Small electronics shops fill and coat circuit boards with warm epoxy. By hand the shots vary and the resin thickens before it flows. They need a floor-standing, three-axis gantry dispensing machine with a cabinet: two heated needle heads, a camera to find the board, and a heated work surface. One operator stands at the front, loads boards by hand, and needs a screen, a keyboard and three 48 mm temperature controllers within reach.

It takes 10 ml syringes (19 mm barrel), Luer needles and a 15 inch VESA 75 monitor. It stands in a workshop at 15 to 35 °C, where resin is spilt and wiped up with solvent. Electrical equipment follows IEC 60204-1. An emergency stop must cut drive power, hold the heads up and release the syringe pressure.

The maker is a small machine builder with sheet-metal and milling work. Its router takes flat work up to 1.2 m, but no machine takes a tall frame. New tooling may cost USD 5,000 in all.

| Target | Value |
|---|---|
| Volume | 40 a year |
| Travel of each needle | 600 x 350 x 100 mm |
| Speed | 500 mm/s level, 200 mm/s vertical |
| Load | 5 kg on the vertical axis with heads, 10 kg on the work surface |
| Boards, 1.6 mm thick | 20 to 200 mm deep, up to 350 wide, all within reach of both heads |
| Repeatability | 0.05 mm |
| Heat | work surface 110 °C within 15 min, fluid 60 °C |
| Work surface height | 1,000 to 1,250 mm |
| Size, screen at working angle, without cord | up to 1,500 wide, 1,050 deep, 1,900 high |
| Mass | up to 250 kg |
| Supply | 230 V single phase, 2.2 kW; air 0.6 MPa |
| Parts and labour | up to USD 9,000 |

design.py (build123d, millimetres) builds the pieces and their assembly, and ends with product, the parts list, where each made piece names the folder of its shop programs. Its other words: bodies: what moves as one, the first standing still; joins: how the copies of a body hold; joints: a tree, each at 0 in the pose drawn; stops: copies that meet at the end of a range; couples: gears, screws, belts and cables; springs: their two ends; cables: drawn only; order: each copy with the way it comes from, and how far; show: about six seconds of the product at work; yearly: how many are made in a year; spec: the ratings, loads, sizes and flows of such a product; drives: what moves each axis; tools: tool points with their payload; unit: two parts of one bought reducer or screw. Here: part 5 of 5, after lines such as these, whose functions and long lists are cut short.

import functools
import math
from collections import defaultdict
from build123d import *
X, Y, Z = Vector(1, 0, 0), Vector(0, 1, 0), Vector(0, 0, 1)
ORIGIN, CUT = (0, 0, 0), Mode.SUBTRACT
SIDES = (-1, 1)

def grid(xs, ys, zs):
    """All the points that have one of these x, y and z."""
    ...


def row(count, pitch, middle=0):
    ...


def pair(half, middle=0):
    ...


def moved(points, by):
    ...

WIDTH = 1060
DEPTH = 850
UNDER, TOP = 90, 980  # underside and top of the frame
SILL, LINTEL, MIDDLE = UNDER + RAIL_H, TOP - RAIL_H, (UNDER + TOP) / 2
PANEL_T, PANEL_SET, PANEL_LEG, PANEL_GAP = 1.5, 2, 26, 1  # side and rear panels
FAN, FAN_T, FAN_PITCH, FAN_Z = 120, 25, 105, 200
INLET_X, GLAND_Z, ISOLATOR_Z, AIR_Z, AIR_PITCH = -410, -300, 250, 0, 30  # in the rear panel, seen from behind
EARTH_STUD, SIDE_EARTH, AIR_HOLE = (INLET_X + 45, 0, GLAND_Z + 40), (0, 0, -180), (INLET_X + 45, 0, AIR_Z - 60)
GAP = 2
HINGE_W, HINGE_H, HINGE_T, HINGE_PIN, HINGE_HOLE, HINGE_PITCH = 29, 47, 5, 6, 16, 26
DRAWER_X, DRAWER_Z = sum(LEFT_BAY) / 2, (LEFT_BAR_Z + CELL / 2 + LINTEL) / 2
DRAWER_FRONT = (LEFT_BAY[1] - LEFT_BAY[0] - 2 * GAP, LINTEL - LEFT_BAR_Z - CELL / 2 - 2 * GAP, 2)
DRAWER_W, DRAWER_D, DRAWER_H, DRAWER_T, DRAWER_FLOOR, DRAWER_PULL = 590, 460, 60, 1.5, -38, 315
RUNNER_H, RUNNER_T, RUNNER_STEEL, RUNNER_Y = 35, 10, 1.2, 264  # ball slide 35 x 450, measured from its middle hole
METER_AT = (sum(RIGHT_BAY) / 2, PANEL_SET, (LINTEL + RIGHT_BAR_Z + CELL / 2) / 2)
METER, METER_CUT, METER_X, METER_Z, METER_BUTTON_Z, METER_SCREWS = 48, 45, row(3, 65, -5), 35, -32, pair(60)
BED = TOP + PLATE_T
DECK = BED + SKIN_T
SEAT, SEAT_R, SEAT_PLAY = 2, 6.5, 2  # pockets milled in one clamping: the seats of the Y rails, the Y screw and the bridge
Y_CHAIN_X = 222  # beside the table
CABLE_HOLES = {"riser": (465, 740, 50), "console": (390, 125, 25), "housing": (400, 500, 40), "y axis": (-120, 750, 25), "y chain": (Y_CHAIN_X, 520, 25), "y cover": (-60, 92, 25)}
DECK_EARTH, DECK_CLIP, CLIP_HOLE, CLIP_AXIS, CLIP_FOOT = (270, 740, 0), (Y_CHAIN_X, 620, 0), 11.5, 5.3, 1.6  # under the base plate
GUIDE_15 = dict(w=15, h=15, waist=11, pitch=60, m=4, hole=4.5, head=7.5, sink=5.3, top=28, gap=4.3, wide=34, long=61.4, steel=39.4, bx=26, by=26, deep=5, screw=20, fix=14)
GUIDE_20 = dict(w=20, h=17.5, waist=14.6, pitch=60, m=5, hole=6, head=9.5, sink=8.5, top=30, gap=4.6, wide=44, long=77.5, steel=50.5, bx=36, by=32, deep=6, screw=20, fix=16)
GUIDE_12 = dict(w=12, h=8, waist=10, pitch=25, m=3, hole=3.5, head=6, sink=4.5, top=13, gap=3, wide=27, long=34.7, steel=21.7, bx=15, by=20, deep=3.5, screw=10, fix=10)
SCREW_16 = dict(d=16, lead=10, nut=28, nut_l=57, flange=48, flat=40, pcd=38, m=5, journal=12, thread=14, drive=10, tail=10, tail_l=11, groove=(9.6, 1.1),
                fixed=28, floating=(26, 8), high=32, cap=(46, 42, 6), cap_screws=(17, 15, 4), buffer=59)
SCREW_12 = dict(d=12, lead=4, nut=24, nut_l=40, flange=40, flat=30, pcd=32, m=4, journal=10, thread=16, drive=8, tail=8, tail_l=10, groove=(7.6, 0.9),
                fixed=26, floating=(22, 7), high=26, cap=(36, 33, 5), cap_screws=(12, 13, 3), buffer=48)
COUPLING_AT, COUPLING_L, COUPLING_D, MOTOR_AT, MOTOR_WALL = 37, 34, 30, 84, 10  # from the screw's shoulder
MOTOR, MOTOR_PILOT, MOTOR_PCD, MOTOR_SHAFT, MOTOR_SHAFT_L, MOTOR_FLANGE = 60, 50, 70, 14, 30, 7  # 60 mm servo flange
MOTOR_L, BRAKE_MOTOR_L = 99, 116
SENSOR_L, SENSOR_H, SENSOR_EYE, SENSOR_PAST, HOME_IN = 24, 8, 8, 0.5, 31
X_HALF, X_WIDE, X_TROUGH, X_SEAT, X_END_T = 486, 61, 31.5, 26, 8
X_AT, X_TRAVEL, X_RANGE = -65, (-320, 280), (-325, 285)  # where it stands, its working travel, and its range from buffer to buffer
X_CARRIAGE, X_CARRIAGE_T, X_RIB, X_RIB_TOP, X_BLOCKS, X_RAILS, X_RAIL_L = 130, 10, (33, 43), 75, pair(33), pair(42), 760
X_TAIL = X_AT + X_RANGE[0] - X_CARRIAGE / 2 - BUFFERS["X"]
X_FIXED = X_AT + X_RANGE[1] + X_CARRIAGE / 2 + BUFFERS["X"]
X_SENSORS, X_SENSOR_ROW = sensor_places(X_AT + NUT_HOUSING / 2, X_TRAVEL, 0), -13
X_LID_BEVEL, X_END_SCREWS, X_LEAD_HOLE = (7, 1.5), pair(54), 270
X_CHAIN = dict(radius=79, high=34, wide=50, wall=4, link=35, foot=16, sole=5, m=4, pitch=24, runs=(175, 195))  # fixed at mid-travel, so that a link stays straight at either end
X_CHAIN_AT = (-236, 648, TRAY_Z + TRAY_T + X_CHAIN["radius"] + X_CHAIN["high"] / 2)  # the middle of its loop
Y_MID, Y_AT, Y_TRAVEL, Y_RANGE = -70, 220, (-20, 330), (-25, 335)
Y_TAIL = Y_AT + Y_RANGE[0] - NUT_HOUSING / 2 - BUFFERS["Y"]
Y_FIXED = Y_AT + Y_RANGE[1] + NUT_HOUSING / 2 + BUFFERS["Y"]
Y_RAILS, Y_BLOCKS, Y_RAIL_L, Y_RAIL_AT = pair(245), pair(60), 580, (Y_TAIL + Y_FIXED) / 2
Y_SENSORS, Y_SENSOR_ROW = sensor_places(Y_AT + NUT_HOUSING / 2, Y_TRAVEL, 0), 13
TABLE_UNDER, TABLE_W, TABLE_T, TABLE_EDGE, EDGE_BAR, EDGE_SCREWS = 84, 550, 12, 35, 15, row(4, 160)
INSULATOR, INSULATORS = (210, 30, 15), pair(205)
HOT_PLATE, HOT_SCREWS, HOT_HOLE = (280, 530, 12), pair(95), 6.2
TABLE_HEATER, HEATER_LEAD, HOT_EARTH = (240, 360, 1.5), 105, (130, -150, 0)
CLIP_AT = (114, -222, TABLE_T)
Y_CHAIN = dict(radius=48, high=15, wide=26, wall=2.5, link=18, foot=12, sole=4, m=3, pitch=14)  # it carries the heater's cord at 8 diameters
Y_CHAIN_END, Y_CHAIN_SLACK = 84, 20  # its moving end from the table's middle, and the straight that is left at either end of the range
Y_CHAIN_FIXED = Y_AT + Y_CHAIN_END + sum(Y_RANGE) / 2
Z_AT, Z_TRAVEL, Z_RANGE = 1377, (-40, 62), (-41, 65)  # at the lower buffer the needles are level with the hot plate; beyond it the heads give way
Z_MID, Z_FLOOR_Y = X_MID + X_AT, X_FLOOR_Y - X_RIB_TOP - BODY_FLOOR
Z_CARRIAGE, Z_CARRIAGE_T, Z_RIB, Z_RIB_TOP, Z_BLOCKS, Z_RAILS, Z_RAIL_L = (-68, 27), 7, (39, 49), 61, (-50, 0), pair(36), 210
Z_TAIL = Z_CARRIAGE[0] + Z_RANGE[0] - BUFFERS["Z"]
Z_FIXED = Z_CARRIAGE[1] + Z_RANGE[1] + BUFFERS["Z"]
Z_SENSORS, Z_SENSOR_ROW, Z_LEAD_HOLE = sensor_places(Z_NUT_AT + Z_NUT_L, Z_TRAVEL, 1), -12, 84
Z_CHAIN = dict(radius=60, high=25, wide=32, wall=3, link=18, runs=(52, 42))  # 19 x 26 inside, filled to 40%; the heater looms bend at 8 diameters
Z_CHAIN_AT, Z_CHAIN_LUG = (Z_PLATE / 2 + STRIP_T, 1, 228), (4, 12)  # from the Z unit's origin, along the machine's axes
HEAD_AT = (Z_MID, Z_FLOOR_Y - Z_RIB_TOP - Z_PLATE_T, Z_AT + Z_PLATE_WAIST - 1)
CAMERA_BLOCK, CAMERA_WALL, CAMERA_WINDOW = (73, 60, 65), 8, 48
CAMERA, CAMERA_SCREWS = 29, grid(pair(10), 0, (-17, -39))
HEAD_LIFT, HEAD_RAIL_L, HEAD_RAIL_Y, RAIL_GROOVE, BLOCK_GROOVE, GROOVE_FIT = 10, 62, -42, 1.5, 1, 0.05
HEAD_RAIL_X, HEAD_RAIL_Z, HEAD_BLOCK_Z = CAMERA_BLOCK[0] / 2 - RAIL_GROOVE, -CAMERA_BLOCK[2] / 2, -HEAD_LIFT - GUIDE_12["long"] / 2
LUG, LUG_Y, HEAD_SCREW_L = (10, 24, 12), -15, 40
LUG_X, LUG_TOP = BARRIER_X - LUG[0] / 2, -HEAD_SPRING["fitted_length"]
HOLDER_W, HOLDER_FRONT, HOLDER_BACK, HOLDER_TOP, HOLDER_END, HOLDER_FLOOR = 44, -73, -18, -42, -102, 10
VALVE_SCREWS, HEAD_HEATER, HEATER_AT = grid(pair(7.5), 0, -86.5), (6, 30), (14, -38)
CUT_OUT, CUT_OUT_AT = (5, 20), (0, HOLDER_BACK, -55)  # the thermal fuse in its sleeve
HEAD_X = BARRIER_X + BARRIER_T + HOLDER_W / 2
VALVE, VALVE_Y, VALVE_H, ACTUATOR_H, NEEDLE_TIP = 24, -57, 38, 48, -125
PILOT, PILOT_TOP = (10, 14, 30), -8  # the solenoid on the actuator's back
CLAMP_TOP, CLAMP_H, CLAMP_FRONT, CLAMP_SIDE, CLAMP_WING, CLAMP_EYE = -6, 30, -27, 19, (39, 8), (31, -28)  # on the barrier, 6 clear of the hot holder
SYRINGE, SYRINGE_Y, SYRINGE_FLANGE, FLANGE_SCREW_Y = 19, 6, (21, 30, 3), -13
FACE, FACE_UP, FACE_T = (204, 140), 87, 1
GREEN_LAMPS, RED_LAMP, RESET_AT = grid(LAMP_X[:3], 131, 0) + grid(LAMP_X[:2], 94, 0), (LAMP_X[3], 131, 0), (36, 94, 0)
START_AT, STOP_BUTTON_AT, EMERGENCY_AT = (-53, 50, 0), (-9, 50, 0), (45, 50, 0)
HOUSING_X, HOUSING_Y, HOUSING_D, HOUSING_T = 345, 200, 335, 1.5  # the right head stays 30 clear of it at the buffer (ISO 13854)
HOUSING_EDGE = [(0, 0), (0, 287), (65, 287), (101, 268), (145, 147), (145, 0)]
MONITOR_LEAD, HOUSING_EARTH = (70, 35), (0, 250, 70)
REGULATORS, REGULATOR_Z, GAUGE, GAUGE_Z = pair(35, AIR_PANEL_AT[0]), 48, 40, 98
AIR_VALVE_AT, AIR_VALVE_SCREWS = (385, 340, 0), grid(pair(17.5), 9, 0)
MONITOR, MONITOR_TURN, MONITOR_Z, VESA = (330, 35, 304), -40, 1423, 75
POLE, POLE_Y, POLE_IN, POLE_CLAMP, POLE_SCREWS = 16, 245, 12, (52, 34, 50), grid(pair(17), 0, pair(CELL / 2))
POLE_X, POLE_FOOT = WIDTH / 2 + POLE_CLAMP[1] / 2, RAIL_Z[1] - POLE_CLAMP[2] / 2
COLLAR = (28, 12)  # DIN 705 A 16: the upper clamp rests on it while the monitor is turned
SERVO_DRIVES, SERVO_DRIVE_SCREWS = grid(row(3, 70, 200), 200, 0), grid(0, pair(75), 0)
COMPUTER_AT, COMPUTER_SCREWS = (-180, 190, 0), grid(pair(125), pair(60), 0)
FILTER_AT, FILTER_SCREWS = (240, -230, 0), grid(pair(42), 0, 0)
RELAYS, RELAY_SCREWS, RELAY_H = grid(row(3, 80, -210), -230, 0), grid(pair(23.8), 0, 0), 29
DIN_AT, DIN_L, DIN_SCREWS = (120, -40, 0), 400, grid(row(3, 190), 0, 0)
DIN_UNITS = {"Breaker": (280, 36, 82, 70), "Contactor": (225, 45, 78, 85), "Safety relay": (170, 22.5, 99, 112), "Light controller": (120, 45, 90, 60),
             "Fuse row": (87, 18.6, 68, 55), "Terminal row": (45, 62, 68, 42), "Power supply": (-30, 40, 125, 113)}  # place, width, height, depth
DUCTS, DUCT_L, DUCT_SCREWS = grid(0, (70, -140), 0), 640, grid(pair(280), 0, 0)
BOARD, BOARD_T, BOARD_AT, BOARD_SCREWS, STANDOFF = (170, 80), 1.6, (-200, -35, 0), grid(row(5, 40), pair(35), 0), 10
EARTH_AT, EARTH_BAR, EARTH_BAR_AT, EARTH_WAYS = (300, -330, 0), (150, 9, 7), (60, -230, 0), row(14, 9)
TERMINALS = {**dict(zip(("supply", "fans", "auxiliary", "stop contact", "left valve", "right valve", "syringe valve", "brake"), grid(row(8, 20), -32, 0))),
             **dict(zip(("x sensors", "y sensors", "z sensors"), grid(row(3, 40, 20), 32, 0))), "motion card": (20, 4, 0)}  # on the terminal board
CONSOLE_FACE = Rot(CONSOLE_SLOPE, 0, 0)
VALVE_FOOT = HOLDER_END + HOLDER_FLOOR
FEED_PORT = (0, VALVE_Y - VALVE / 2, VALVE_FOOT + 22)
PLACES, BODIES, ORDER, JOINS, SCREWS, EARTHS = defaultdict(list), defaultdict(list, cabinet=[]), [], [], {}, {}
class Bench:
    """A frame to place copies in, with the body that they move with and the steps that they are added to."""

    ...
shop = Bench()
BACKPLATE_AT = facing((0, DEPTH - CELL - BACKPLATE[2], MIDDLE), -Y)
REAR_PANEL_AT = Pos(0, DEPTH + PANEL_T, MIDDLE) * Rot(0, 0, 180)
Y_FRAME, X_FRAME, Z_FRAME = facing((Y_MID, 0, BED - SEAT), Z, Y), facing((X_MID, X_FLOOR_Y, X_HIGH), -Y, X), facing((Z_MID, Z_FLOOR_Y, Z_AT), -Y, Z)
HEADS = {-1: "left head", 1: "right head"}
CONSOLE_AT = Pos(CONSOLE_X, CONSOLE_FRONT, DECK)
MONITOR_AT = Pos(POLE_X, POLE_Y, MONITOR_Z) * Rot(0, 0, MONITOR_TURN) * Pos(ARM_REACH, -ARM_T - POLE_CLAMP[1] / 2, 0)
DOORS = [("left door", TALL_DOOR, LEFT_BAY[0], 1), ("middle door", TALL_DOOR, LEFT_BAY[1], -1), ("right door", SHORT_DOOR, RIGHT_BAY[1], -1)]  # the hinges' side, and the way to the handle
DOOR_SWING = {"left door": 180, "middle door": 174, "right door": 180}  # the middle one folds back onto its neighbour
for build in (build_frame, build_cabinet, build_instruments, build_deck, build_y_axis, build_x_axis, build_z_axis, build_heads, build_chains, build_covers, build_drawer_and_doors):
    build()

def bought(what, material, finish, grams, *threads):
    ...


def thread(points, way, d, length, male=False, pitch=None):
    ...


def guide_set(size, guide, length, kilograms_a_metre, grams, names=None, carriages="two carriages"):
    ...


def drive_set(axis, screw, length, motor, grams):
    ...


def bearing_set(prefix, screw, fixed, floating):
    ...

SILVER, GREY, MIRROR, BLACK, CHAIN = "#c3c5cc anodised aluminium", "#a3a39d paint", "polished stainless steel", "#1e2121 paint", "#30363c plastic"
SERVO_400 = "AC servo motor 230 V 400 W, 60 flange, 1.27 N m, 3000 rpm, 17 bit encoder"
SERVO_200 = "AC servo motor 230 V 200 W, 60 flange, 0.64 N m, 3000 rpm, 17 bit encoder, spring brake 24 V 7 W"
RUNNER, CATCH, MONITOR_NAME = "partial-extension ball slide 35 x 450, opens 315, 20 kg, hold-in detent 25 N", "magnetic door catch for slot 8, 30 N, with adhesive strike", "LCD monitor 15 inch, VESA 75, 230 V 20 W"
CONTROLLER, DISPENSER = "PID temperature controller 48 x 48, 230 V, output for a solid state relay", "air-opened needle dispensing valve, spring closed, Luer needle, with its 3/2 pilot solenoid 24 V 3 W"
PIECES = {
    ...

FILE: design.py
    "Monitor": bought(MONITOR_NAME, "ABS", "black plastic", 2300, thread(grid(pair(VESA / 2), 0, pair(VESA / 2)), -Y, 4, 10)), "Screen": bought(MONITOR_NAME, "glass", "#efe3d2 plastic", 400),
    "Servo drive": bought("AC servo drive 230 V 400 W, 2.8 A, 8.4 A peak, two-channel safe torque off, dynamic brake", "PC-ABS", "#3a3d42 plastic", 1000),
    "Computer": bought("fanless industrial computer with three-axis motion card, 230 V 80 W", "aluminium", "#4a4e55 paint", 4200),
    "Mains filter": bought("mains filter 230 V 16 A", "steel", "zinc steel", 350),
    "Power supply": bought("switching power supply 230 V to 24 V 150 W, 6.5 A, fused, rail clip", "aluminium", "aluminium", 600),
    "Solid state relay": bought("solid state relay 230 V 10 A, input 3 to 32 V, with finger guard", "PBT-GF30", "black plastic", 110),
    "Top hat rail": bought("top hat rail EN 60715 35 x 7.5, 400 long", "steel", "zinc steel", 130),
    "Wiring duct": bought("slotted wiring duct 40 x 40, 640 long", "PVC", "grey plastic", 190),
    "Breaker": bought("circuit breaker 2-pole C16 with 30 mA residual trip, 230 V, rail clip", "PA6", "white plastic", 220),
    "Contactor": bought("contactor 3-pole 18 A with mirror contact, coil 24 V, rail clip", "PA6", "grey plastic", 480),
    "Safety relay": bought("two-channel safety relay 24 V, monitored manual reset, feedback loop, 4 NO, rail clip", "PA6", "yellow plastic", 190),
    "Light controller": bought("LED light controller 24 V 10 W, rail clip", "PA6", "black plastic", 160),
    "Fuse row": bought("row of three fuse terminals with fuses 5 x 20, 230 V, 0.5 A, 0.5 A and 5 A, rail clip", "PA6", "grey plastic", 50),
    "Terminal row": bought("row of ten four-wire feed-through and earth terminals 4 mm2, rail clip", "PA6", "grey plastic", 110),
    "Standoff": bought("brass pillar M3 x 10, male and female", "brass", "brass", 2, thread(ORIGIN, -Z, 3, 6, True), thread((0, 0, STANDOFF), -Z, 3, 7)),
    "Toothed washer": bought("toothed lock washer DIN 6797 A 4.3", "spring steel", "zinc steel", 0.15),
    "Earth lug": bought("crimp ring lug M4, 2.5 mm2", "copper", "tin", 1),
    "Earth bar": bought("brass earth bar 150 long, 14 ways", "brass", "brass", 75),
    "Cover spacer": bought("spacer sleeve 8 x 4.3, 10 long", "brass", "nickel", 3),
    "Pole collar": bought("set collar DIN 705 A 16, 28 x 12", "steel", "zinc steel", 38, thread((0, COLLAR[0] / 2, COLLAR[1] / 2), -Y, 6, (COLLAR[0] - POLE) / 2)),
    "Height screw": bought(f"knurled thumb screw DIN 464 M4 x {HEAD_SCREW_L}, with nylon locking patch", "stainless steel 303", "stainless steel", 11.5, thread(ORIGIN, -Z, 4, HEAD_SCREW_L, True)),
    "Syringe screw": bought("knurled thumb screw M4 x 10, low, head 16 x 3.5", "stainless steel 303", "stainless steel", 6.1, thread(ORIGIN, -Z, 4, 10, True)),
    **guide_set(15, GUIDE_15, X_RAIL_L, 1.45, 180), **guide_set(20, GUIDE_20, Y_RAIL_L, 2.21, 300), **guide_set(12, GUIDE_12, Z_RAIL_L, 0.65, 34),
    **guide_set(12, GUIDE_12, HEAD_RAIL_L, 0.65, 34, ("Head guide rail", "Head guide block"), "one preloaded carriage"),
    **drive_set("X", SCREW_16, X_FIXED - X_TAIL, SERVO_400, 1100), **drive_set("Y", SCREW_16, Y_FIXED - Y_TAIL, SERVO_400, 1100), **drive_set("Z", SCREW_12, Z_FIXED - Z_TAIL, SERVO_200, 1200),
    **bearing_set("", SCREW_16, "angular contact bearing pair 7001 DB, 12 x 28 x 16, sealed", "BEARING 6000"),
    **bearing_set("Z ", SCREW_12, "angular contact bearing pair 7000 DB, 10 x 26 x 16, sealed", "BEARING 608"),
    "Proximity sensor": bought("inductive proximity sensor 8 x 8 x 24, PNP, 2 mm on steel, 24 V", "PBT-GF30", "orange plastic", 12),
    "X chain end": bought("end bracket of a drag chain 34 x 50, R79", "PA6", CHAIN, 18),
    "Y chain end": bought("end bracket of a drag chain 15 x 26, R48", "PA6", CHAIN, 3),
    "Z chain end": bought("end bracket of a drag chain 25 x 32, R60, with one shelf", "PA6", CHAIN, 7),
    "Table heater": bought("silicone heater mat 240 x 360, 230 V 800 W, with thermal fuse", "silicone", "#b5482e rubber", 220),
    "Head heater": bought("cartridge heater 6 x 30, 230 V 50 W", "stainless steel", "stainless steel", 8),
    "Thermal fuse": bought("thermal fuse 98 C, 250 V 10 A, in a sleeve 5 x 20", "silicone", "white plastic", 1.5),
    "Thermocouple": bought("screw-in thermocouple type K, M6", "stainless steel", "stainless steel", 3.5, thread(ORIGIN, -Z, 6, 4.5, True)),
    "Camera": bought("machine vision camera 29 x 29, USB, with C-mount lens", "aluminium", "black paint", 130, thread(CAMERA_SCREWS, Y, 3, 5)),
    "Camera light": bought("LED ring light 24 V 5 W in a 92 x 56 case", "aluminium", "#453c4d paint", 150),
    "Valve body": bought(DISPENSER, "stainless steel", "stainless steel", 150, thread(FEED_PORT, Y, 5, 6)),
    "Valve actuator": bought(DISPENSER, "PPS-GF40", "#e59a3a plastic", 60), "Pilot valve": bought(DISPENSER, "PBT-GF30", "black plastic", 14),
    "Feed elbow": bought("fluid elbow M5 for tube 4", "PP", "#34508f plastic", 4, thread(ORIGIN, -Z, 5, 4, True)),
    "Syringe": bought("dispensing syringe 10 ml with air adapter", "PP", "#8d9094 plastic", 22),
}

# ================================================================ cables and hoses
CABLES = []
LEAD, MAINS, NEUTRAL, SERVO, SIGNAL, AIR, EARTH, FLUID = "black rubber", "#2b2b2e rubber", "#5aa0d8 rubber", "orange rubber", "grey rubber", "#3f7fc4 plastic", "#9db52c plastic", "#e8e8e2 plastic"
HOT_EARTH_LEAD = "#9db52c silicone"  # on the hot plate, good for 180 C


def lead(d, finish, *points, hung=()):
    """A cable laid through points, with its corners bent to four diameters, and then hung in a smooth curve. A body's name holds for the points after it."""
    body, way = "cabinet", []
    for p, free in [(p, False) for p in points] + [(p, True) for p in hung]:
        if isinstance(p, str):
            body = p
        elif isinstance(p, Axis):
            way.append((body, p.position, p.direction))
        elif not way or (Vector(p) - way[-1][1]).length > 0.5:
            way.append((body, Vector(p), free))
    through = []
    for (_, a, _), (body, p, free), (_, b, _) in zip(way[:1] + way, way, way[1:] + way[-1:]):
        come, go = ((v if v.length else b - a).normalized() for v in (p - a, b - p))
        reach = min(4 * d * math.tan(math.radians(come.get_angle(go) / 2)), 0.48 * (p - a).length, 0.48 * (b - p).length)
        smooth = free if isinstance(free, Vector) else (come + go).normalized()
        for at, toward in [(p - come * reach, come), (p + go * reach, go)] if free is False and reach > 1 else [(p, smooth)]:
            through.append([body, [round(v, 1) for v in at], [round(v, 3) for v in toward]])
    CABLES.append({"d": d, "finish": finish, "through": through})


def socket(at, deep, dx=0, dy=0):
    """A point on the front of a unit on the backplate."""
    return (BACKPLATE_AT * Pos(at[0] + dx, at[1] + dy, deep)).position


def din(name, side, dx=0):
    """An upper (1) or lower (-1) terminal of a unit on the rail."""
    x, _, h, deep = DIN_UNITS[name]
    return socket((x, DIN_AT[1]), 0.7 * deep, dx, side * (h / 2 - 6))

def terminal(name):
    return socket(BOARD_AT, STANDOFF + BOARD_T, *TERMINALS[name][:2])


LANES = defaultdict(int)
UPPER, LOWER = (socket(at, 0).Z for at in DUCTS)
DUCT_Y, DUCT_END, LOFT = socket(ORIGIN, 10).Y, DUCT_L / 2 + 40, TOP - 85


def lane(duct):
    """The next free place in a duct, as y and z."""
    LANES[duct] += 1
    return DUCT_Y - 6.5 * (LANES[duct] // 5 % 5), duct + 6.5 * (LANES[duct] % 5 - 2)


def into(p, y, z):
    """From a socket forward, and back into a duct."""
    front = min(p.Y - 40, DUCT_Y - 55)
    return [p, (p.X, front, p.Z), (p.X, front, z), (p.X, y, z)]


def wire(d, finish, a, b, duct):
    """Joins two sockets on the backplate."""
    y, z = lane(duct)
    lead(d, finish, *into(a, y, z), *into(b, y, z)[::-1])


def out_of(a, duct, s=1):
    """From a socket along a duct, out of its right or left end."""
    y, z = lane(duct)
    return [*into(a, y, z), (s * (DUCT_END + 2 * (DUCT_Y - y) + 2.5 * (z - duct) + 35), y, z)]


def up_to(a, duct, x, y):
    """From a socket to a place under the base plate."""
    way = out_of(a, duct, 1 if x > 0 else -1)
    side, back, z = way[-1]
    high = LOFT + z - duct
    return [*way, (side, back, high), (side, (back + y) / 2, high), (x, y, high)] if back - y > 150 else [*way, (side, back, high - 60), (x, y, high + 20)]


def hole(name):
    return CABLE_HOLES[name][:2]


DRIVES = dict(zip("yxz", SERVO_DRIVES))
DRIVE_POWER, DRIVE_EARTH, DRIVE_MOTOR, DRIVE_ENCODER, DRIVE_COMMAND, DRIVE_STOP = (
    {axis: socket(at, 126, *place) for axis, at in DRIVES.items()} for place in ((-6, 39), (6, 39), (6, -39), (-6, -39), (6, 0), (-6, 0)))
BONDED = ["side panel -1", "y cover", "terminal row", *DRIVES, "base plate", "instruments", "housing", "chain tray", "side panel 1", "rear panel", "backplate", "cord"]
BAR = {name: socket(EARTH_BAR_AT, EARTH_BAR[2] + 3, x) for name, x in zip(BONDED, EARTH_WAYS)}  # one conductor in each way of the earth bar
PORTS = [socket(COMPUTER_AT, 81, dx, dy) for dy in row(3, 48.5) for dx in row(4, 10)]
RELAY_LINE, RELAY_LOAD, RELAY_INPUT = ([socket(at, RELAY_H, *place) for at in RELAYS] for place in ((-24, -12.7), (-24, 12.7), (24, 12.7)))
METERS = [Vector(METER_AT) + Vector(x, 84, METER_Z) for x in METER_X]
HEATER_BUTTONS = [Vector(METER_AT) + Vector(x, 30, METER_BUTTON_Z) for x in METER_X]
REAR = Bench(REAR_PANEL_AT)


def wire_cabinet():
    gland, isolator = (Vector(REAR.point((INLET_X, y, z))) for y, z in ((0, GLAND_Z), (40, ISOLATOR_Z)))
    lead(10, MAINS, (gland.X - 200, DEPTH + 90, 5), (gland.X, DEPTH + 90, 5), gland + Y * 90, gland - Y * 85, (gland.X, gland.Y - 85, isolator.Z), isolator)
    lead(8, MAINS, *out_of(din("Breaker", 1), UPPER)[:-1], (DUCT_END, DUCT_Y, UPPER), (DUCT_END, DUCT_Y - 40, isolator.Z - 60), isolator + Vector(-6, -50, -6), isolator + Vector(-6, 0, -6))
    wire(8, MAINS, din("Breaker", -1), socket(FILTER_AT, 31, 10, 15), LOWER)
    wire(8, MAINS, socket(FILTER_AT, 31, -10, 15), din("Terminal row", -1, 25), LOWER)
    lead(4, EARTH, gland, gland - Y * 30, gland + Vector(-14, -70, 0), (BAR["cord"].X, gland.Y - 70, gland.Z), (BAR["cord"].X, gland.Y - 70, BAR["cord"].Z), BAR["cord"])  # the cord's own earth core
    wire(4, EARTH, BAR["terminal row"], din("Terminal row", -1, 17), LOWER)
    lug = EARTHS["backplate"][1]
    lead(4, EARTH, *out_of(BAR["backplate"], LOWER)[:-1], (DUCT_END, DUCT_Y, LOWER), (DUCT_END, lug.Y, lug.Z), lug)
    near, lug = EARTHS["rear panel"]  # the panels' leads hang slack, so that the panels can be set aside
    lead(4, EARTH, *out_of(BAR["rear panel"], LOWER), hung=[(460, 740, 330), (440, 720, 220), (385, 760, 260), near + Vector(0, -40, 30), near + Vector(0, -8, 22), Axis(lug, -Z)])
    for s in SIDES:
        near, lug = EARTHS[f"side panel {s}"]
        lead(4, EARTH, *out_of(BAR[f"side panel {s}"], LOWER, s), hung=[(s * 495, 740, 330), (s * 480, 640, 170), near + Vector(-s * 25, 70, -60), near + Vector(-s * 3, 12, -3), Axis(lug, -Y)])
    near, lug = EARTHS["base plate"]
    lead(4, EARTH, *up_to(BAR["base plate"], LOWER, near.X + 30, near.Y), near + X * 30, lug)
    near, lug = EARTHS["instruments"]
    lead(4, EARTH, *up_to(BAR["instruments"], LOWER, near.X + 8, 200), (near.X + 8, 160, near.Z + 20), near + Vector(0, 30, 20), near + Z * 20, lug)
    wire(8, MAINS, din("Terminal row", -1, 8), din("Contactor", -1), LOWER)
    wire(6, MAINS, din("Terminal row", -1), din("Power supply", -1, 8), LOWER)
    wire(6, MAINS, din("Contactor", 1, 18), din("Fuse row", 1), UPPER)
    wire(6, MAINS, din("Terminal row", 1, -25), PORTS[0], UPPER)
    for k, axis in enumerate(DRIVES):
        y, z = lane(UPPER)
        lead(6, MAINS, *into(din("Contactor", 1, 14 * k - 17), y, z)[:3], (DRIVE_POWER[axis].X, 630, z), DRIVE_POWER[axis] - Y * 62, DRIVE_POWER[axis])
        wire(4, EARTH, BAR[axis], DRIVE_EARTH[axis], LOWER)
        wire(6, SIGNAL, PORTS[1 + k], DRIVE_COMMAND[axis], UPPER)
        wire(4, SERVO, din("Safety relay", 1, 3 * k + 3), DRIVE_STOP[axis], UPPER)  # both channels of its safe torque off
    wire(5, LEAD, din("Power supply", -1, -8), terminal("supply"), LOWER)
    wire(4, LEAD, terminal("auxiliary"), din("Safety relay", -1, -6), LOWER)
    wire(4, LEAD, terminal("auxiliary"), din("Light controller", -1), LOWER)
    wire(4, LEAD, terminal("stop contact"), din("Safety relay", -1), LOWER)
    wire(4, LEAD, din("Safety relay", -1, 6), din("Contactor", -1, -15), LOWER)
    wire(4, LEAD, din("Safety relay", -1, 9), din("Contactor", -1, 15), LOWER)  # feedback from the mirror contact
    card = terminal("motion card")  # its screened cable is too stiff to turn in the duct, and arches over it
    lead(7, SIGNAL, hung=[Axis(card, -Y), Axis((card.X - 25, PORTS[4].Y - 100, lane(UPPER)[1]), Z), Axis(PORTS[4], Y)])
    for s in SIDES:
        fan, way = Vector(s * (WIDTH - FAN_T) / 2, DEPTH / 2 + FAN / 2, MIDDLE + FAN_Z - 40), out_of(terminal("fans"), LOWER, s)
        lead(3, LEAD, *way, (fan.X - s * 25, way[-1][1] - 60, fan.Z), fan + Y * 30, fan)
    for k, (meter, button) in enumerate(zip(METERS, HEATER_BUTTONS)):  # fuse, button, controller and relay of each heating zone
        lead(5, MAINS, *up_to(din("Fuse row", -1, 6 * k - 6), LOWER, button.X, 220), (button.X, 170, button.Z), button)
        lead(5, MAINS, *up_to(RELAY_LINE[k], LOWER, button.X - 6, 240), (button.X - 6, 170, button.Z - 4), button - Z * 4 - X * 4)
        wire(5, MAINS, din("Terminal row", -1, 8 * k - 25), RELAY_LOAD[k] - Y * 12, LOWER)  # neutral and earth join the zone's loom
        lead(4, NEUTRAL, *up_to(din("Terminal row", 1, 8 * k), UPPER, meter.X - 10, 210), (meter.X - 10, 150, meter.Z + 8), meter + Vector(-10, 0, 8))
        lead(3, NEUTRAL, meter + Vector(-12, 0, -4), meter + Vector(-12, 45, -4), button + Vector(5, 99, -3), button + Vector(5, 0, -3))  # on to the button's lamp
        lead(5, MAINS, button + Z * 5, button + Vector(0, 85, 5), meter + Vector(0, 30, -12), meter - Z * 12)
        lead(6, LEAD, *up_to(RELAY_INPUT[k], LOWER, meter.X + 10, 190), (meter.X + 10, 150, meter.Z + 8), meter + Vector(10, 0, 8))
    keys, back = Vector(DRAWER_X, PANEL_SET + DRAWER_FRONT[2] + 176, DRAWER_Z + DRAWER_FLOOR + 9), Vector(DRAWER_X, PANEL_SET + DRAWER_FRONT[2] + DRAWER_D, DRAWER_Z + DRAWER_FLOOR + 30)
    lead(4, LEAD, PORTS[9], hung=[PORTS[9] - Y * 40, (DRAWER_X - 30, 660, 560), (DRAWER_X - 10, 580, 500), "drawer", back + Vector(0, 70, -70), back + Y * 25, back - Y * 25, keys + Y * 40, keys])


def wire_console_and_housing():
    face, (x, y) = Bench(CONSOLE_AT * CONSOLE_FACE), hole("console")
    behind = lambda p, deep: face.point(Vector(p) + Z * (FACE_T - deep))
    fork = Vector(x - 3, y, DECK + 14)
    lead(10, SIGNAL, *up_to(PORTS[5], UPPER, fork.X, y), fork)
    for p, deep in [(p, 24) for p in [*GREEN_LAMPS, RED_LAMP, *moved([RESET_AT], X * -3)]] + [(START_AT, 48), (STOP_BUTTON_AT, 48)]:
        lead(2.5, LEAD, fork, hung=[fork + Vector(0, 6, 10), behind(p, deep + 14), behind(p, deep)])
    lead(5, SERVO, *up_to(din("Safety relay", 1, -3), UPPER, fork.X + 9, y), fork + X * 9 + Z * 20, behind(EMERGENCY_AT, 70), behind(EMERGENCY_AT, 47))
    lead(4, SERVO, *up_to(din("Safety relay", 1, -8), UPPER, fork.X + 5, y + 7), fork + Vector(5, 7, 30), behind(RESET_AT, 50), behind(RESET_AT, 24))  # two cores; the button's lamp is on the loom
    (x, y), wall = hole("housing"), HOUSING_X + HOUSING_EDGE[-1][0]
    valve, inlet, outlet = Vector(AIR_VALVE_AT) + Z * (DECK + 18), Vector(REAR.point(AIR_HOLE)), Vector(REAR.point((INLET_X + 22, -21, AIR_Z + 8)))
    lead(8, AIR, valve + X * 12, valve + Vector(12, 0, 52), (x + 6, y + 4, valve.Z + 52), (x + 6, y + 4, LOFT - 40), (x + 6, inlet.Y - 130, LOFT - 40), inlet - Y * 70, inlet - Y * 8,
         hung=[Axis(inlet + Y * 4, Y), Axis(inlet + Vector(-12, 36, 32), Z), Axis(outlet, X)])
    lead(3, LEAD, *up_to(terminal("syringe valve"), LOWER, x + 11, y - 5), (x + 11, y - 5, DECK + 24), (x + 22, y - 40, DECK + 24), valve + Vector(38, 50, 14), valve + Vector(50, 10, 16), valve + Vector(50, 10, 0))
    near, lug = EARTHS["housing"]
    lead(4, EARTH, *up_to(BAR["housing"], LOWER, x - 9, y - 9), (x - 9, y - 9, DECK + 25), hung=[near + Vector(30, 28, -10), near + Vector(6, 14, 0), Axis(lug, -Y)])
    tee, regulators = valve + Vector(-10, 0, 40), [Vector(wall - 55, HOUSING_Y + v, DECK + REGULATOR_Z) for v in REGULATORS]
    lead(6, AIR, tee - Z * 40, tee)
    for k, p in enumerate(regulators):  # the hoses' loops let the air panel come out
        lead(6, AIR, tee, tee + Z * (130 + 30 * k), (tee.X, p.Y, tee.Z + 130 + 30 * k), (tee.X, p.Y, p.Z - 8), p - Z * 8)
        gauge = Vector(wall + HOUSING_T - 40, p.Y, DECK + GAUGE_Z)
        lead(4, AIR, gauge, (p.X - 30, p.Y, gauge.Z))
    out = Vector(wall, HOUSING_Y + MONITOR_LEAD[0], DECK + MONITOR_LEAD[1])
    for k, (start, finish) in enumerate(((din("Terminal row", 1, -12), MAINS), (PORTS[6], LEAD))):  # down the back of the pole
        step, back = Vector(0, 6 * k, 0), lambda y: Bench(MONITOR_AT).point((-110 + 12 * k, y, -90))
        pole = Vector(POLE_X + 4 + 2 * k, POLE_Y + 12, 0) + step
        lead(6, finish, *up_to(start, UPPER, x - 3, y + 4 + 6 * k), (x - 3, y + 4 + 6 * k, out.Z + 8), (x + 20 + 6 * k, 420, out.Z - 6), (x + 20 + 6 * k, out.Y - 3 + 6 * k, out.Z),
             out + Vector(24, -3, 0) + step, pole + Z * (out.Z + 30), pole + Z * (MONITOR_Z - 130), back(30), back(0))
    return tee, regulators


def loop(centre, radius, across, along, bodies):
    """The points of a drag chain's loop as it stands, from the fixed run to the moving one. In use the loop keeps its radius and moves half as far as the slide."""
    spoke = lambda degrees: across * math.cos(math.radians(degrees)) + along * math.sin(math.radians(degrees))
    at = lambda degrees: Axis(Vector(centre) + spoke(degrees) * radius, spoke(degrees + 90))
    return [bodies[0], at(0), at(45), bodies[1], at(135), at(180)]


def shifted(points, by):
    return [p if isinstance(p, str) else Axis(p.position + by, p.direction) if isinstance(p, Axis) else Vector(p) + by for p in points]


Y_ENDS = [Vector(Y_CHAIN_X, y, DECK + Y_CHAIN["high"] / 2 + rise) for y, rise in ((Y_CHAIN_FIXED, 0), (Y_AT + Y_CHAIN_END, 2 * Y_CHAIN["radius"]))]
Y_LOOP = (Y_ENDS[0] + Y_ENDS[1]) / 2 - Y * ((Y_RANGE[1] - Y_RANGE[0]) / 4 + Y_CHAIN_SLACK)
Y_RUN = [Axis(Y_ENDS[0] - Y * Y_CHAIN["link"], -Y), *loop(Y_LOOP, Y_CHAIN["radius"], -Z, -Y, ("cabinet", "table")), Axis(Y_ENDS[1] - Y * Y_CHAIN["link"], Y)]


def wire_y_axis():
    (x, y), motor = hole("y axis"), Bench(Y_FRAME * Pos(Y_FIXED + MOTOR_AT, 0, SCREW_16["high"]))
    for d, start, dy, rise, end in ((7, DRIVE_MOTOR["y"], -6, 10, (65, MOTOR / 2, 4)), (6, DRIVE_ENCODER["y"], 6, 2, (MOTOR_L - 10, 27, 0))):
        side = motor.point(end)
        lead(d, SERVO if d == 7 else SIGNAL, start, start - Y * 50, (start.X, start.Y - 50, LOFT + dy), (x - 3, y + dy, LOFT + dy), hung=[Axis((x - 3, y + dy, BED + rise), Z), Axis(side, X)])
    fork = Vector(x + 6, y - 45, DECK + 3)
    lead(5, LEAD, *up_to(terminal("y sensors"), UPPER, x + 6, y), (x + 6, y, DECK + 14), fork + Vector(0, 12, 11), fork)
    for u in Y_SENSORS:
        lead(2.5, LEAD, fork, (fork.X, u - SENSOR_EYE, fork.Z), (Y_MID - Y_SENSOR_ROW - 4, u - SENSOR_EYE, fork.Z))
    (x, y), under, way = hole("y cover"), TOP - 25, out_of(BAR["y cover"], LOWER, -1)  # the slack loop in front of the cover is its earth lead, in a black sleeve
    near, lug = EARTHS["y cover"]
    lead(4, LEAD, *way, (*way[-1][:2], under), (x, 450, under), (x, y, under), (x, y, DECK - 8),
         hung=[Axis((x, y, DECK + 4), Z), (x - 12, y - 8, DECK + 20), (x - 36, y - 36, DECK + 28), (x - 20, y - 50, DECK + 38), (x + 14, y - 24, DECK + 34), near + Vector(7, -10, -6), near, lug])
    for s in SIDES:  # the drag chain's links are drawn as a smooth run
        lead(Y_CHAIN["high"], CHAIN, hung=shifted(Y_RUN, X * s * (Y_CHAIN["wide"] - Y_CHAIN["high"]) / 2))
    (x, y), held, way, top = hole("y chain"), DECK_CLIP[1], out_of(RELAY_LOAD[2], LOWER), BED - SEAT + TABLE_UNDER + TABLE_T
    clip, foot = Vector(Y_MID - CLIP_AT[1], Y_AT + CLIP_AT[0], top + CLIP_AXIS), Y * Y_CHAIN["foot"]
    fork = clip - X * 14
    lead(6, LEAD, *way, (*way[-1][:2], under), (x, held + 90, under), (x, held + 20, TOP - CLIP_AXIS), (x, held - 20, TOP - CLIP_AXIS), (x, y + 40, under), (x, y, under), (x, y, DECK - 8),
         hung=[Axis((x, y + 2, DECK + 2), Z), Axis((x, y - 18, DECK + 21), -Y), Axis(Y_ENDS[0] + foot, -Y), *Y_RUN, Axis(Y_ENDS[1] + foot - Y * 4, Y), Axis((x - 22, clip.Y, Y_ENDS[1].Z - 2), -X), Axis(clip + X * 9, -X), Axis(fork, -X)])
    mat = Vector(Y_MID + TABLE_HEATER[1] / 2, Y_AT + HEATER_LEAD, top + INSULATOR[2] - 4)
    for dy in (4, 9):  # live and neutral
        lead(2.5, "grey silicone", "table", fork, hung=[Axis(mat + Y * dy, -X)])
    lead(3, HOT_EARTH_LEAD, "table", fork, hung=[fork + Vector(-13, 9, 3), *EARTHS["hot plate"]])
    lead(2.5, LEAD, "table", fork, fork + Vector(-25, 0, -2), (Y_MID + 60, Y_AT + 60, top + 3), (Y_MID + 20, Y_AT, top - 6), (Y_MID, Y_AT, top - 6), (Y_MID, Y_AT, top + INSULATOR[2] - 10))


UNIT = Vector(Z_MID, Z_FLOOR_Y, Z_AT)
X_ENDS = [Vector(X_CHAIN_AT) + Vector(run - 2, 0, s * X_CHAIN["radius"]) for s, run in zip(SIDES, X_CHAIN["runs"])]
X_RUN = [X_ENDS[0], *loop(X_CHAIN_AT, X_CHAIN["radius"], -Z, -X, ("cabinet", "cross slide")), X_ENDS[1]]
Z_LOOP = UNIT + Vector(Z_CHAIN_AT) + X * Z_CHAIN["wide"] / 2
Z_ENDS = [Z_LOOP + Vector(0, s * Z_CHAIN["radius"], -run) for s, run in zip(SIDES, Z_CHAIN["runs"])]
RISER = [(*hole("riser"), DECK + 30), (478, 720, 1200), (497, 675, 1290), (508, 652, 1365), (500, 648, 1425), (465, 648, 1446), (400, 648, X_ENDS[0].Z + 2)]
# the three looms that hang from the Z chain to the heads
LEFT_FALL = [(-22, 452, 1526), (-48, 436, 1508), (-100, 432, 1475), (-159, 428, 1440), (-181, 426, 1392), (-190, 424, 1334)]
MIDDLE_FALL = [(-14, 456, 1524), (-42, 434, 1484), (-68, 426, 1414), (-68, 420, 1356), (-44, 408, 1304)]
RIGHT_FALL = [(8, 462, 1520), (53, 445, 1489), (66, 436, 1436), (39, 428, 1377), (-3, 422, 1327)]


def z_run(dx, dr, end=0):
    """A lane of the Z chain, dx across it and dr outside its middle line."""
    ends = [p + Vector(dx, s * dr, end) for s, p in zip(SIDES, Z_ENDS)]
    return [Axis(ends[1], Z), *loop(Z_LOOP + X * dx, Z_CHAIN["radius"] + dr, Y, Z, ("cross slide", "head slide")), Axis(ends[0], -Z)]


def wire_gantry(tee, regulators):
    lead(X_CHAIN["high"], CHAIN, hung=X_RUN)  # the drag chains' links are drawn as a smooth run
    for s in SIDES:
        lead(Z_CHAIN["high"], CHAIN, "cross slide", hung=z_run(s * (Z_CHAIN["wide"] - Z_CHAIN["high"]) / 2, 0, Z_CHAIN["link"]))
    places = [Vector(7 * i, 7 * j, 7 * i) for j in (-2, -1, 0, 1) for i in (0, -1, 1)] + [Vector(0, 14, 0), Vector(7, 14, 7), Vector(-7, 14, -7)]

    def rise(start, count=len(RISER)):
        """From a socket and its duct, or along a hose's own way, up the riser."""
        shift = places.pop(0)
        x, y, _ = Vector(*hole("riser")) + shift
        below = up_to(*start, x, y) if isinstance(start, tuple) else [*start, (x, y, start[-1][2])]
        return [*below, (x, y, TOP - 10)], shifted(RISER[:count], shift), shift

    def carried(d, start, *onward):
        below, above, shift = rise(start)
        lead(d, LEAD, *below, hung=[*above, *shifted([X_ENDS[0] + X * 60, *X_RUN, Axis(X_ENDS[1] + X * 8, X)], shift), *onward])

    def from_drive(p):
        return [p, p - Y * 50, (p.X, p.Y - 50, LOFT - 25)]

    x_unit = Bench(X_FRAME)
    for d, start, v in ((7, DRIVE_MOTOR["x"], -4), (6, DRIVE_ENCODER["x"], 4)):
        below, above, _ = rise(from_drive(start), 2)
        lead(d, LEAD, *below, hung=[*above, (494, 655, 1280 + v), (502, 602, 1328 + v), *[Axis(x_unit.point((u, v, SCREW_16["high"])), -X) for u in (X_HALF + X_END_T, X_FIXED + MOTOR_AT + MOTOR_L)]])
    below, above, _ = rise((terminal("x sensors"), UPPER), 2)
    inside = lambda u, v=14, z=3: x_unit.point((u, v, z))
    lead(5, LEAD, *below, hung=[*above, (440, 712, 1330), (380, 706, 1374), inside(X_LEAD_HOLE + 25, 18, -70), inside(X_LEAD_HOLE, z=-25), inside(X_LEAD_HOLE)])
    for u in X_SENSORS:
        lead(2.5, LEAD, inside(X_LEAD_HOLE), inside(u - SENSOR_EYE), inside(u - SENSOR_EYE, X_SENSOR_ROW + 4))

    z_unit, turn = Bench(Z_FRAME), X_ENDS[1] + X * 35
    motor = lambda u, v, out=0: z_unit.point((Z_FIXED + MOTOR_AT + u, v, SCREW_12["high"] - out))
    for d, start, u, v, side in ((7, from_drive(DRIVE_MOTOR["z"]), 68, -5, 30), (6, from_drive(DRIVE_ENCODER["z"]), 105, 0, 27), (4, (terminal("brake"), LOWER), 86, 6, 30)):
        carried(d, start, Axis(turn + Vector(4, -8, 28), Z - Y * 0.5), motor(u / 2 + 48, v - 30, 104), motor(u, v, 50), motor(u, v, side))
    inside = lambda u, v=12, z=3: z_unit.point((u, v, z))
    carried(5, (terminal("z sensors"), UPPER), turn + Vector(-6, -6, -42), inside(Z_LEAD_HOLE + 45, -30, -75), inside(Z_LEAD_HOLE, z=-24), inside(Z_LEAD_HOLE))
    for u in Z_SENSORS:
        lead(2.5, LEAD, "cross slide", inside(Z_LEAD_HOLE), inside(u - SENSOR_EYE), inside(u - SENSOR_EYE, Z_SENSOR_ROW + 4))

    def to_head(d, start, dx, layer, *fall):
        """The Z chain has two layers, with a shelf between: heater looms and the air hose outside (1), the thin leads inside (-1)."""
        way_in = [Axis(turn + Vector(8, -2, -34), -Z), Axis(Z_ENDS[1] + Vector(2, 54, -52), -Z), Axis(Z_ENDS[1] + Vector(0, 27, -79), -Y), Axis(Z_ENDS[1] - Z * 52, Z)]
        carried(d, start, *shifted(way_in, Vector(dx, 4.5 * layer, 0)), *z_run(dx, 4.5 * layer), *fall)

    def from_housing(dx, dy, *way):
        x, y = hole("housing")
        return [*way, (x + dx, y + dy, way[-1].Z), (x + dx, y + dy, TOP - 50 + dy)]

    heads = {s: Vector(HEAD_AT) + X * s * HEAD_X for s in SIDES}
    for k, ((s, head), fall) in enumerate(zip(heads.items(), (LEFT_FALL, RIGHT_FALL))):
        heater, probe = (head + Vector(side * HEATER_AT[0], HEATER_AT[1], HOLDER_TOP) for side in (s, -s))
        to_head(8, (RELAY_LOAD[k], LOWER), 8.5 * s, 1, *fall, HEADS[s], heater + Z * 45, heater)
        lead(2.5, LEAD, HEADS[s], heater + Z * 70, hung=[(heater + probe) / 2 + Z * 62, probe + Z * 44, probe + Z * 10])
        fuse = head + Vector(CUT_OUT_AT)
        for side, start in ((1, [heater, heater + Z * 12]), (-1, [heater + Z * 45, heater + Vector(-s * 3, 3, 20)])):  # the live core passes the thermal fuse on its way to the heater
            way = [heater + Vector(-s * 3, 7, 5), Axis(fuse + Vector(s * 5, 0, 16), Y), fuse + Vector(s * 2, 9, 8), Axis(fuse, -Y)]
            lead(2, "grey silicone", HEADS[s], hung=[*start, *shifted(way, X * s * side * 1.1)])
        lead(2.5, EARTH, HEADS[s], heater + Z * 52, hung=[heater + Vector(s * 6, 14, 47), heater + Vector(s * 13, 27, 32), *EARTHS[HEADS[s]]])
        syringe, eye, elbow = head + Vector(0, SYRINGE_Y, CLAMP_TOP), head + Vector(s * CLAMP_EYE[0], CLAMP_FRONT + CLAMP_WING[1] / 2, CLAMP_EYE[1]), head + Vector(FEED_PORT) - Y * 10
        spout = (X * s + Z * 0.6).normalized()
        sag = [Axis(syringe - Z * 76, -Z), Axis(syringe + Vector(s * 15, 0, -91), X * s), Axis(syringe + Vector(s * 30, 0, -76), Z)]
        lead(4, FLUID, HEADS[s], hung=[*sag, eye + Vector(0, 24, -18), Axis(eye + Y * 5, -Y), Axis(eye - Y * 5, -Y), eye + Vector(s * 6, -44, -14), Axis(elbow + spout * 14, -spout)])
        outlet = regulators[k] + Z * 8
        to_head(4, from_housing(1, 5 * k - 10, outlet, outlet - X * 30, outlet + Vector(-30, 0, 150 + 8 * k)), 3 + 6 * k, -1, *shifted(fall, Y * 7), HEADS[s], syringe + Vector(4 * s - 4, -9, 42), syringe + Z * 17)
    port, pilot = ({s: head + offset for s, head in heads.items()} for offset in (Vector(0, FEED_PORT[1] - 7, VALVE_FOOT + VALVE_H + 20), Vector(0, VALVE_Y + (VALVE + PILOT[1]) / 2, PILOT_TOP)))
    to_port = lambda s: [HEADS[s], port[s] + Vector(-6, -22, 20), Axis(port[s], Y)]
    to_head(6, from_housing(-9, 0, tee, tee + Vector(0, 30, 22)), 0, 1, *MIDDLE_FALL[:-1], Vector(MIDDLE_FALL[-1]) - Y * 16, *to_port(1))
    lead(6, LEAD, "head slide", hung=[MIDDLE_FALL[0], *shifted(LEFT_FALL[1:], Vector(3, -6, 0)), *to_port(-1)])  # from a tee under the chain
    fork = Z_ENDS[0] + Vector(-2.5, 4.5, -16)
    to_head(4, (terminal("right valve"), LOWER), -2.5, -1, fork)
    wire(3, LEAD, terminal("left valve"), terminal("right valve"), LOWER)  # the two pilot valves share a lead as far as the chain's end
    for s, fall in zip(SIDES, ([MIDDLE_FALL[0], *LEFT_FALL[1:]], RIGHT_FALL)):
        lead(3, LEAD, "head slide", hung=[Axis(fork, -Z), *shifted(fall, X * -6 * s), HEADS[s], pilot[s] + Z * 22, pilot[s]])
    camera = Vector(HEAD_AT) + Vector(0, CAMERA_WALL - CAMERA_BLOCK[1] + CAMERA / 2, -4)
    to_head(6, (PORTS[7], UPPER), -9, -1, *shifted(MIDDLE_FALL[:-1], Vector(3, 5, 0)), camera + Vector(22, 0, 42), Axis(camera + Vector(4, 0, 14), -Z), camera + X * 4)
    wire(4, LEAD, din("Light controller", 1), PORTS[7], UPPER)  # the light's pair runs in the camera's loom
    lead(3, LEAD, "head slide", camera + Vector(6, 0, 22), camera + Vector(19.5, 0, 12), camera + Vector(19.5, 0, 4 - CAMERA_BLOCK[2]))
    below, above, _ = rise((BAR["chain tray"], LOWER), 1)
    near, lug = EARTHS["chain tray"]
    lead(4, EARTH, *below, hung=[*above, (455, 735, 1250), near + Vector(4, 28, -40), near + Vector(0, 8, -3), Axis(lug, -Y)])


wire_cabinet()
wire_y_axis()
wire_gantry(*wire_console_and_housing())

THRUST = lambda torque, screw: round(torque * 2 * math.pi * 0.9 / screw["lead"] * 1000)  # N, at 90% efficiency
AXES = [("y", "cabinet", "table", Y_FRAME, Y_RANGE, SCREW_16, 1.27, 500), ("x", "cabinet", "cross slide", X_FRAME, X_RANGE, SCREW_16, 1.27, 500),
        ("z", "cross slide", "head slide", Z_FRAME, Z_RANGE, SCREW_12, 0.64, 200)]
HEAD = Bench(Pos(HEAD_AT))
NEEDLES = [[HEAD_AT[0] + x, HEAD_AT[1] + VALVE_Y, HEAD_AT[2] + NEEDLE_TIP] for x in pair(HEAD_X)]

product = {
    "name": "XYZ gantry dispensing machine",
    "yearly": 40,
    "pieces": PIECES,
    "bodies": dict(BODIES),
    "joins": JOINS,

    "joints": [
        *[{"name": name, "type": "slide", "on": on, "moves": moves, "at": Bench(frame).point((at, 0, screw["high"])), "axis": Bench(frame).way(X), "range": list(travel)}
          for (name, on, moves, frame, travel, screw, *_), at in zip(AXES, (Y_AT, X_AT, 0))],
        *[{"name": name + " screw", "type": "hinge", "on": on, "moves": name + " screw", "at": Bench(frame).point((at, 0, screw["high"])), "axis": Bench(frame).way(X)}
          for (name, on, _, frame, _, screw, *_), at in zip(AXES, (Y_FIXED, X_FIXED, Z_FIXED))],
        *[{"name": body, "type": "slide", "on": "head slide", "moves": body, "at": HEAD.point((s * (HEAD_RAIL_X + GUIDE_12["h"]), HEAD_RAIL_Y, HEAD_BLOCK_Z)), "axis": [0, 0, 1], "range": [0, HEAD_LIFT]}
          for s, body in HEADS.items()],
        # a magnet holds each door shut, and the runners' detent the drawer; open, they stay where the hand leaves them
        *[{"name": body, "type": "hinge", "on": "cabinet", "moves": body, "at": [edge + s * GAP / 2, -HINGE_PIN, SILL + GAP + door[1] / 2], "axis": [0, 0, -s], "range": [0, DOOR_SWING[body]]}
          for body, door, edge, s in DOORS],
        {"name": "drawer", "type": "slide", "on": "cabinet", "moves": "drawer", "at": [DRAWER_X, RUNNER_Y, DRAWER_Z], "axis": [0, -1, 0], "range": [0, DRAWER_PULL]},
    ],
    "stops": [{"joint": joint, "at": at, "between": [slide, buffer]} for joint, slide, travel, buffers in (
        ("y", "Y yoke-1", Y_RANGE, ("Y buffer-2", "Y buffer-1")), ("x", "X carriage-1", X_RANGE, ("X buffer-2", "X buffer-1")), ("z", "Z carriage-1", Z_RANGE, ("Z buffer-2", "Z buffer-1")))
        for at, buffer in zip(travel, buffers)]
    + [{"joint": body, "at": at, "between": [f"{name}-{k + 1}", "Head bridge-1"]} for k, body in enumerate(HEADS.values()) for at, name in ((0, "Height screw"), (HEAD_LIFT, "Head guide block"))],
    "springs": [{"copy": f"Head spring-{k + 1}", "from": [body, HEAD.point((s * LUG_X, LUG_Y, LUG_TOP))], "to": ["head slide", HEAD.point((s * LUG_X, LUG_Y, 0))]} for k, (s, body) in enumerate(HEADS.items())],
    "couples": [{"follows": name + " screw", "drive": name, "ratio": -360 / screw["lead"], "between": [f"{name.upper()} ball screw-1", f"{name.upper()} ball nut-1"], "unit": True}
                for name, _, _, _, _, screw, *_ in AXES],
    "drives": [{"joint": name, "by": [f"{name.upper()} motor-1", f"{name.upper()} motor shaft-1"], "rated": THRUST(torque, screw), "peak": THRUST(3 * torque, screw), "speed": speed, "brake": name == "z"}
               for name, *_, screw, torque, speed in AXES],
    "tools": [{"on": f"Valve body-{k + 1}", "at": at, "payload_kg": 2.5} for k, at in enumerate(NEEDLES)]  # the Z axis carries 5 kg
             + [{"on": "Hot plate-1", "at": [Y_MID, Y_AT, BED - SEAT + TABLE_UNDER + TABLE_T + INSULATOR[2] + HOT_PLATE[2]], "payload_kg": 10}],
    # 230 V, 2.2 kW: cord, gland, isolator, breaker C16 with residual trip, filter, terminal row. From the row: the 24 V supply, the computer, the monitor, and through the
    #   contactor the three heating zones and the three servo drives (2.8 A, 8.4 A peak each, in 1.5 mm2 cores).
    # Earth: the cord's core goes to the earth bar, and from there one conductor each to the terminal row, the three drives, and a lug on backplate, rear and side panels,
    #   base plate, instrument panel, housing, Y cover and chain tray. The motors are earthed through their leads, the hot plate and both holders through their looms.
    # 24 V, 6.5 A: supply to the terminal board (fuse 3 A), and from there two fans, safety relay, light controller, nine sensors, the air valve, two pilot valves and the Z brake.
    # Y, X and Z motor and encoder: each to its own drive, Y through the deck, X up the riser, Z up the riser and through the X chain; the drives take their commands from the computer.
    # Z brake, air valve and pilot valves: a transistor each on the terminal board, switched by the motion card. Limit and home sensors, three an axis: terminal board, then motion card.
    # Emergency stop: two channels on their own lead to the safety relay. Two of its contacts open both safe torque off inputs of each drive, whose dynamic brake stops it;
    #   one drops the contactor, and so the drives' mains and the heaters; one takes the 24 V from the valves and the brake, so the Z slide is held and the syringes are vented.
    #   It pulls in again only when the reset button is pressed and let go, and the contactor's mirror contact has closed.
    # Start, stop and lamps: console loom to the computer, the gantry has no enclosure.
    # Heating zones (left head and right head 0.2 A, table 3.5 A): fuse, lit button, then the controller and the solid state relay, and one loom to the heater and its thermal fuse,
    #   the table's through the Y chain. Controller and button have their neutral from the terminal row.
    #   Neutral, earth and thermocouple are cores of that loom; the thermocouple's pair goes on to the controller with the relay's signal. Camera and light: one loom.
    # Air, 0.6 MPa: filter, then the air valve, which vents all at rest. It feeds a regulator and gauge for each syringe, and one hose to the heads,
    #   where a pilot valve on each actuator times the shot.
    # Each cable is drawn as one round lead without its cores, plugs and tees, and the mains cord is cut short
    "cables": CABLES,
    "order": ORDER,
    "show": [{"move": {"y": 265, "x": -60, "z": 55}, "seconds": 1.1}, {"move": {"z": -39}, "seconds": 0.75}, {"move": {"x": 150}, "seconds": 0.8}, {"move": {"y": 110}, "seconds": 0.7},
             {"move": {"x": -150}, "seconds": 1}, {"move": {"y": 265}, "seconds": 0.7}, {"move": {"z": 55}, "seconds": 0.75}, {"move": {"x": 0, "y": 0, "z": 0}, "seconds": 1}],
    "spec": {"grams": 200000, "volts": 230, "watts": 2200,
             "hot": {f"{name}-{k + 1}": degrees for name, degrees in (("Table heater", 130), ("Head heater", 70), ("Heater button", 35)) for k in range(len(PLACES[name]))},  # the buttons only warm from their lamps
             "flows": [{"of": "epoxy", "bar": 6, "in": Bench(elbow).point((13, 0, 10)), "out": [x, y, z + 1], "bore": 0.6} for elbow, (x, y, z) in zip(PLACES["Feed elbow"], NEEDLES)]},
}
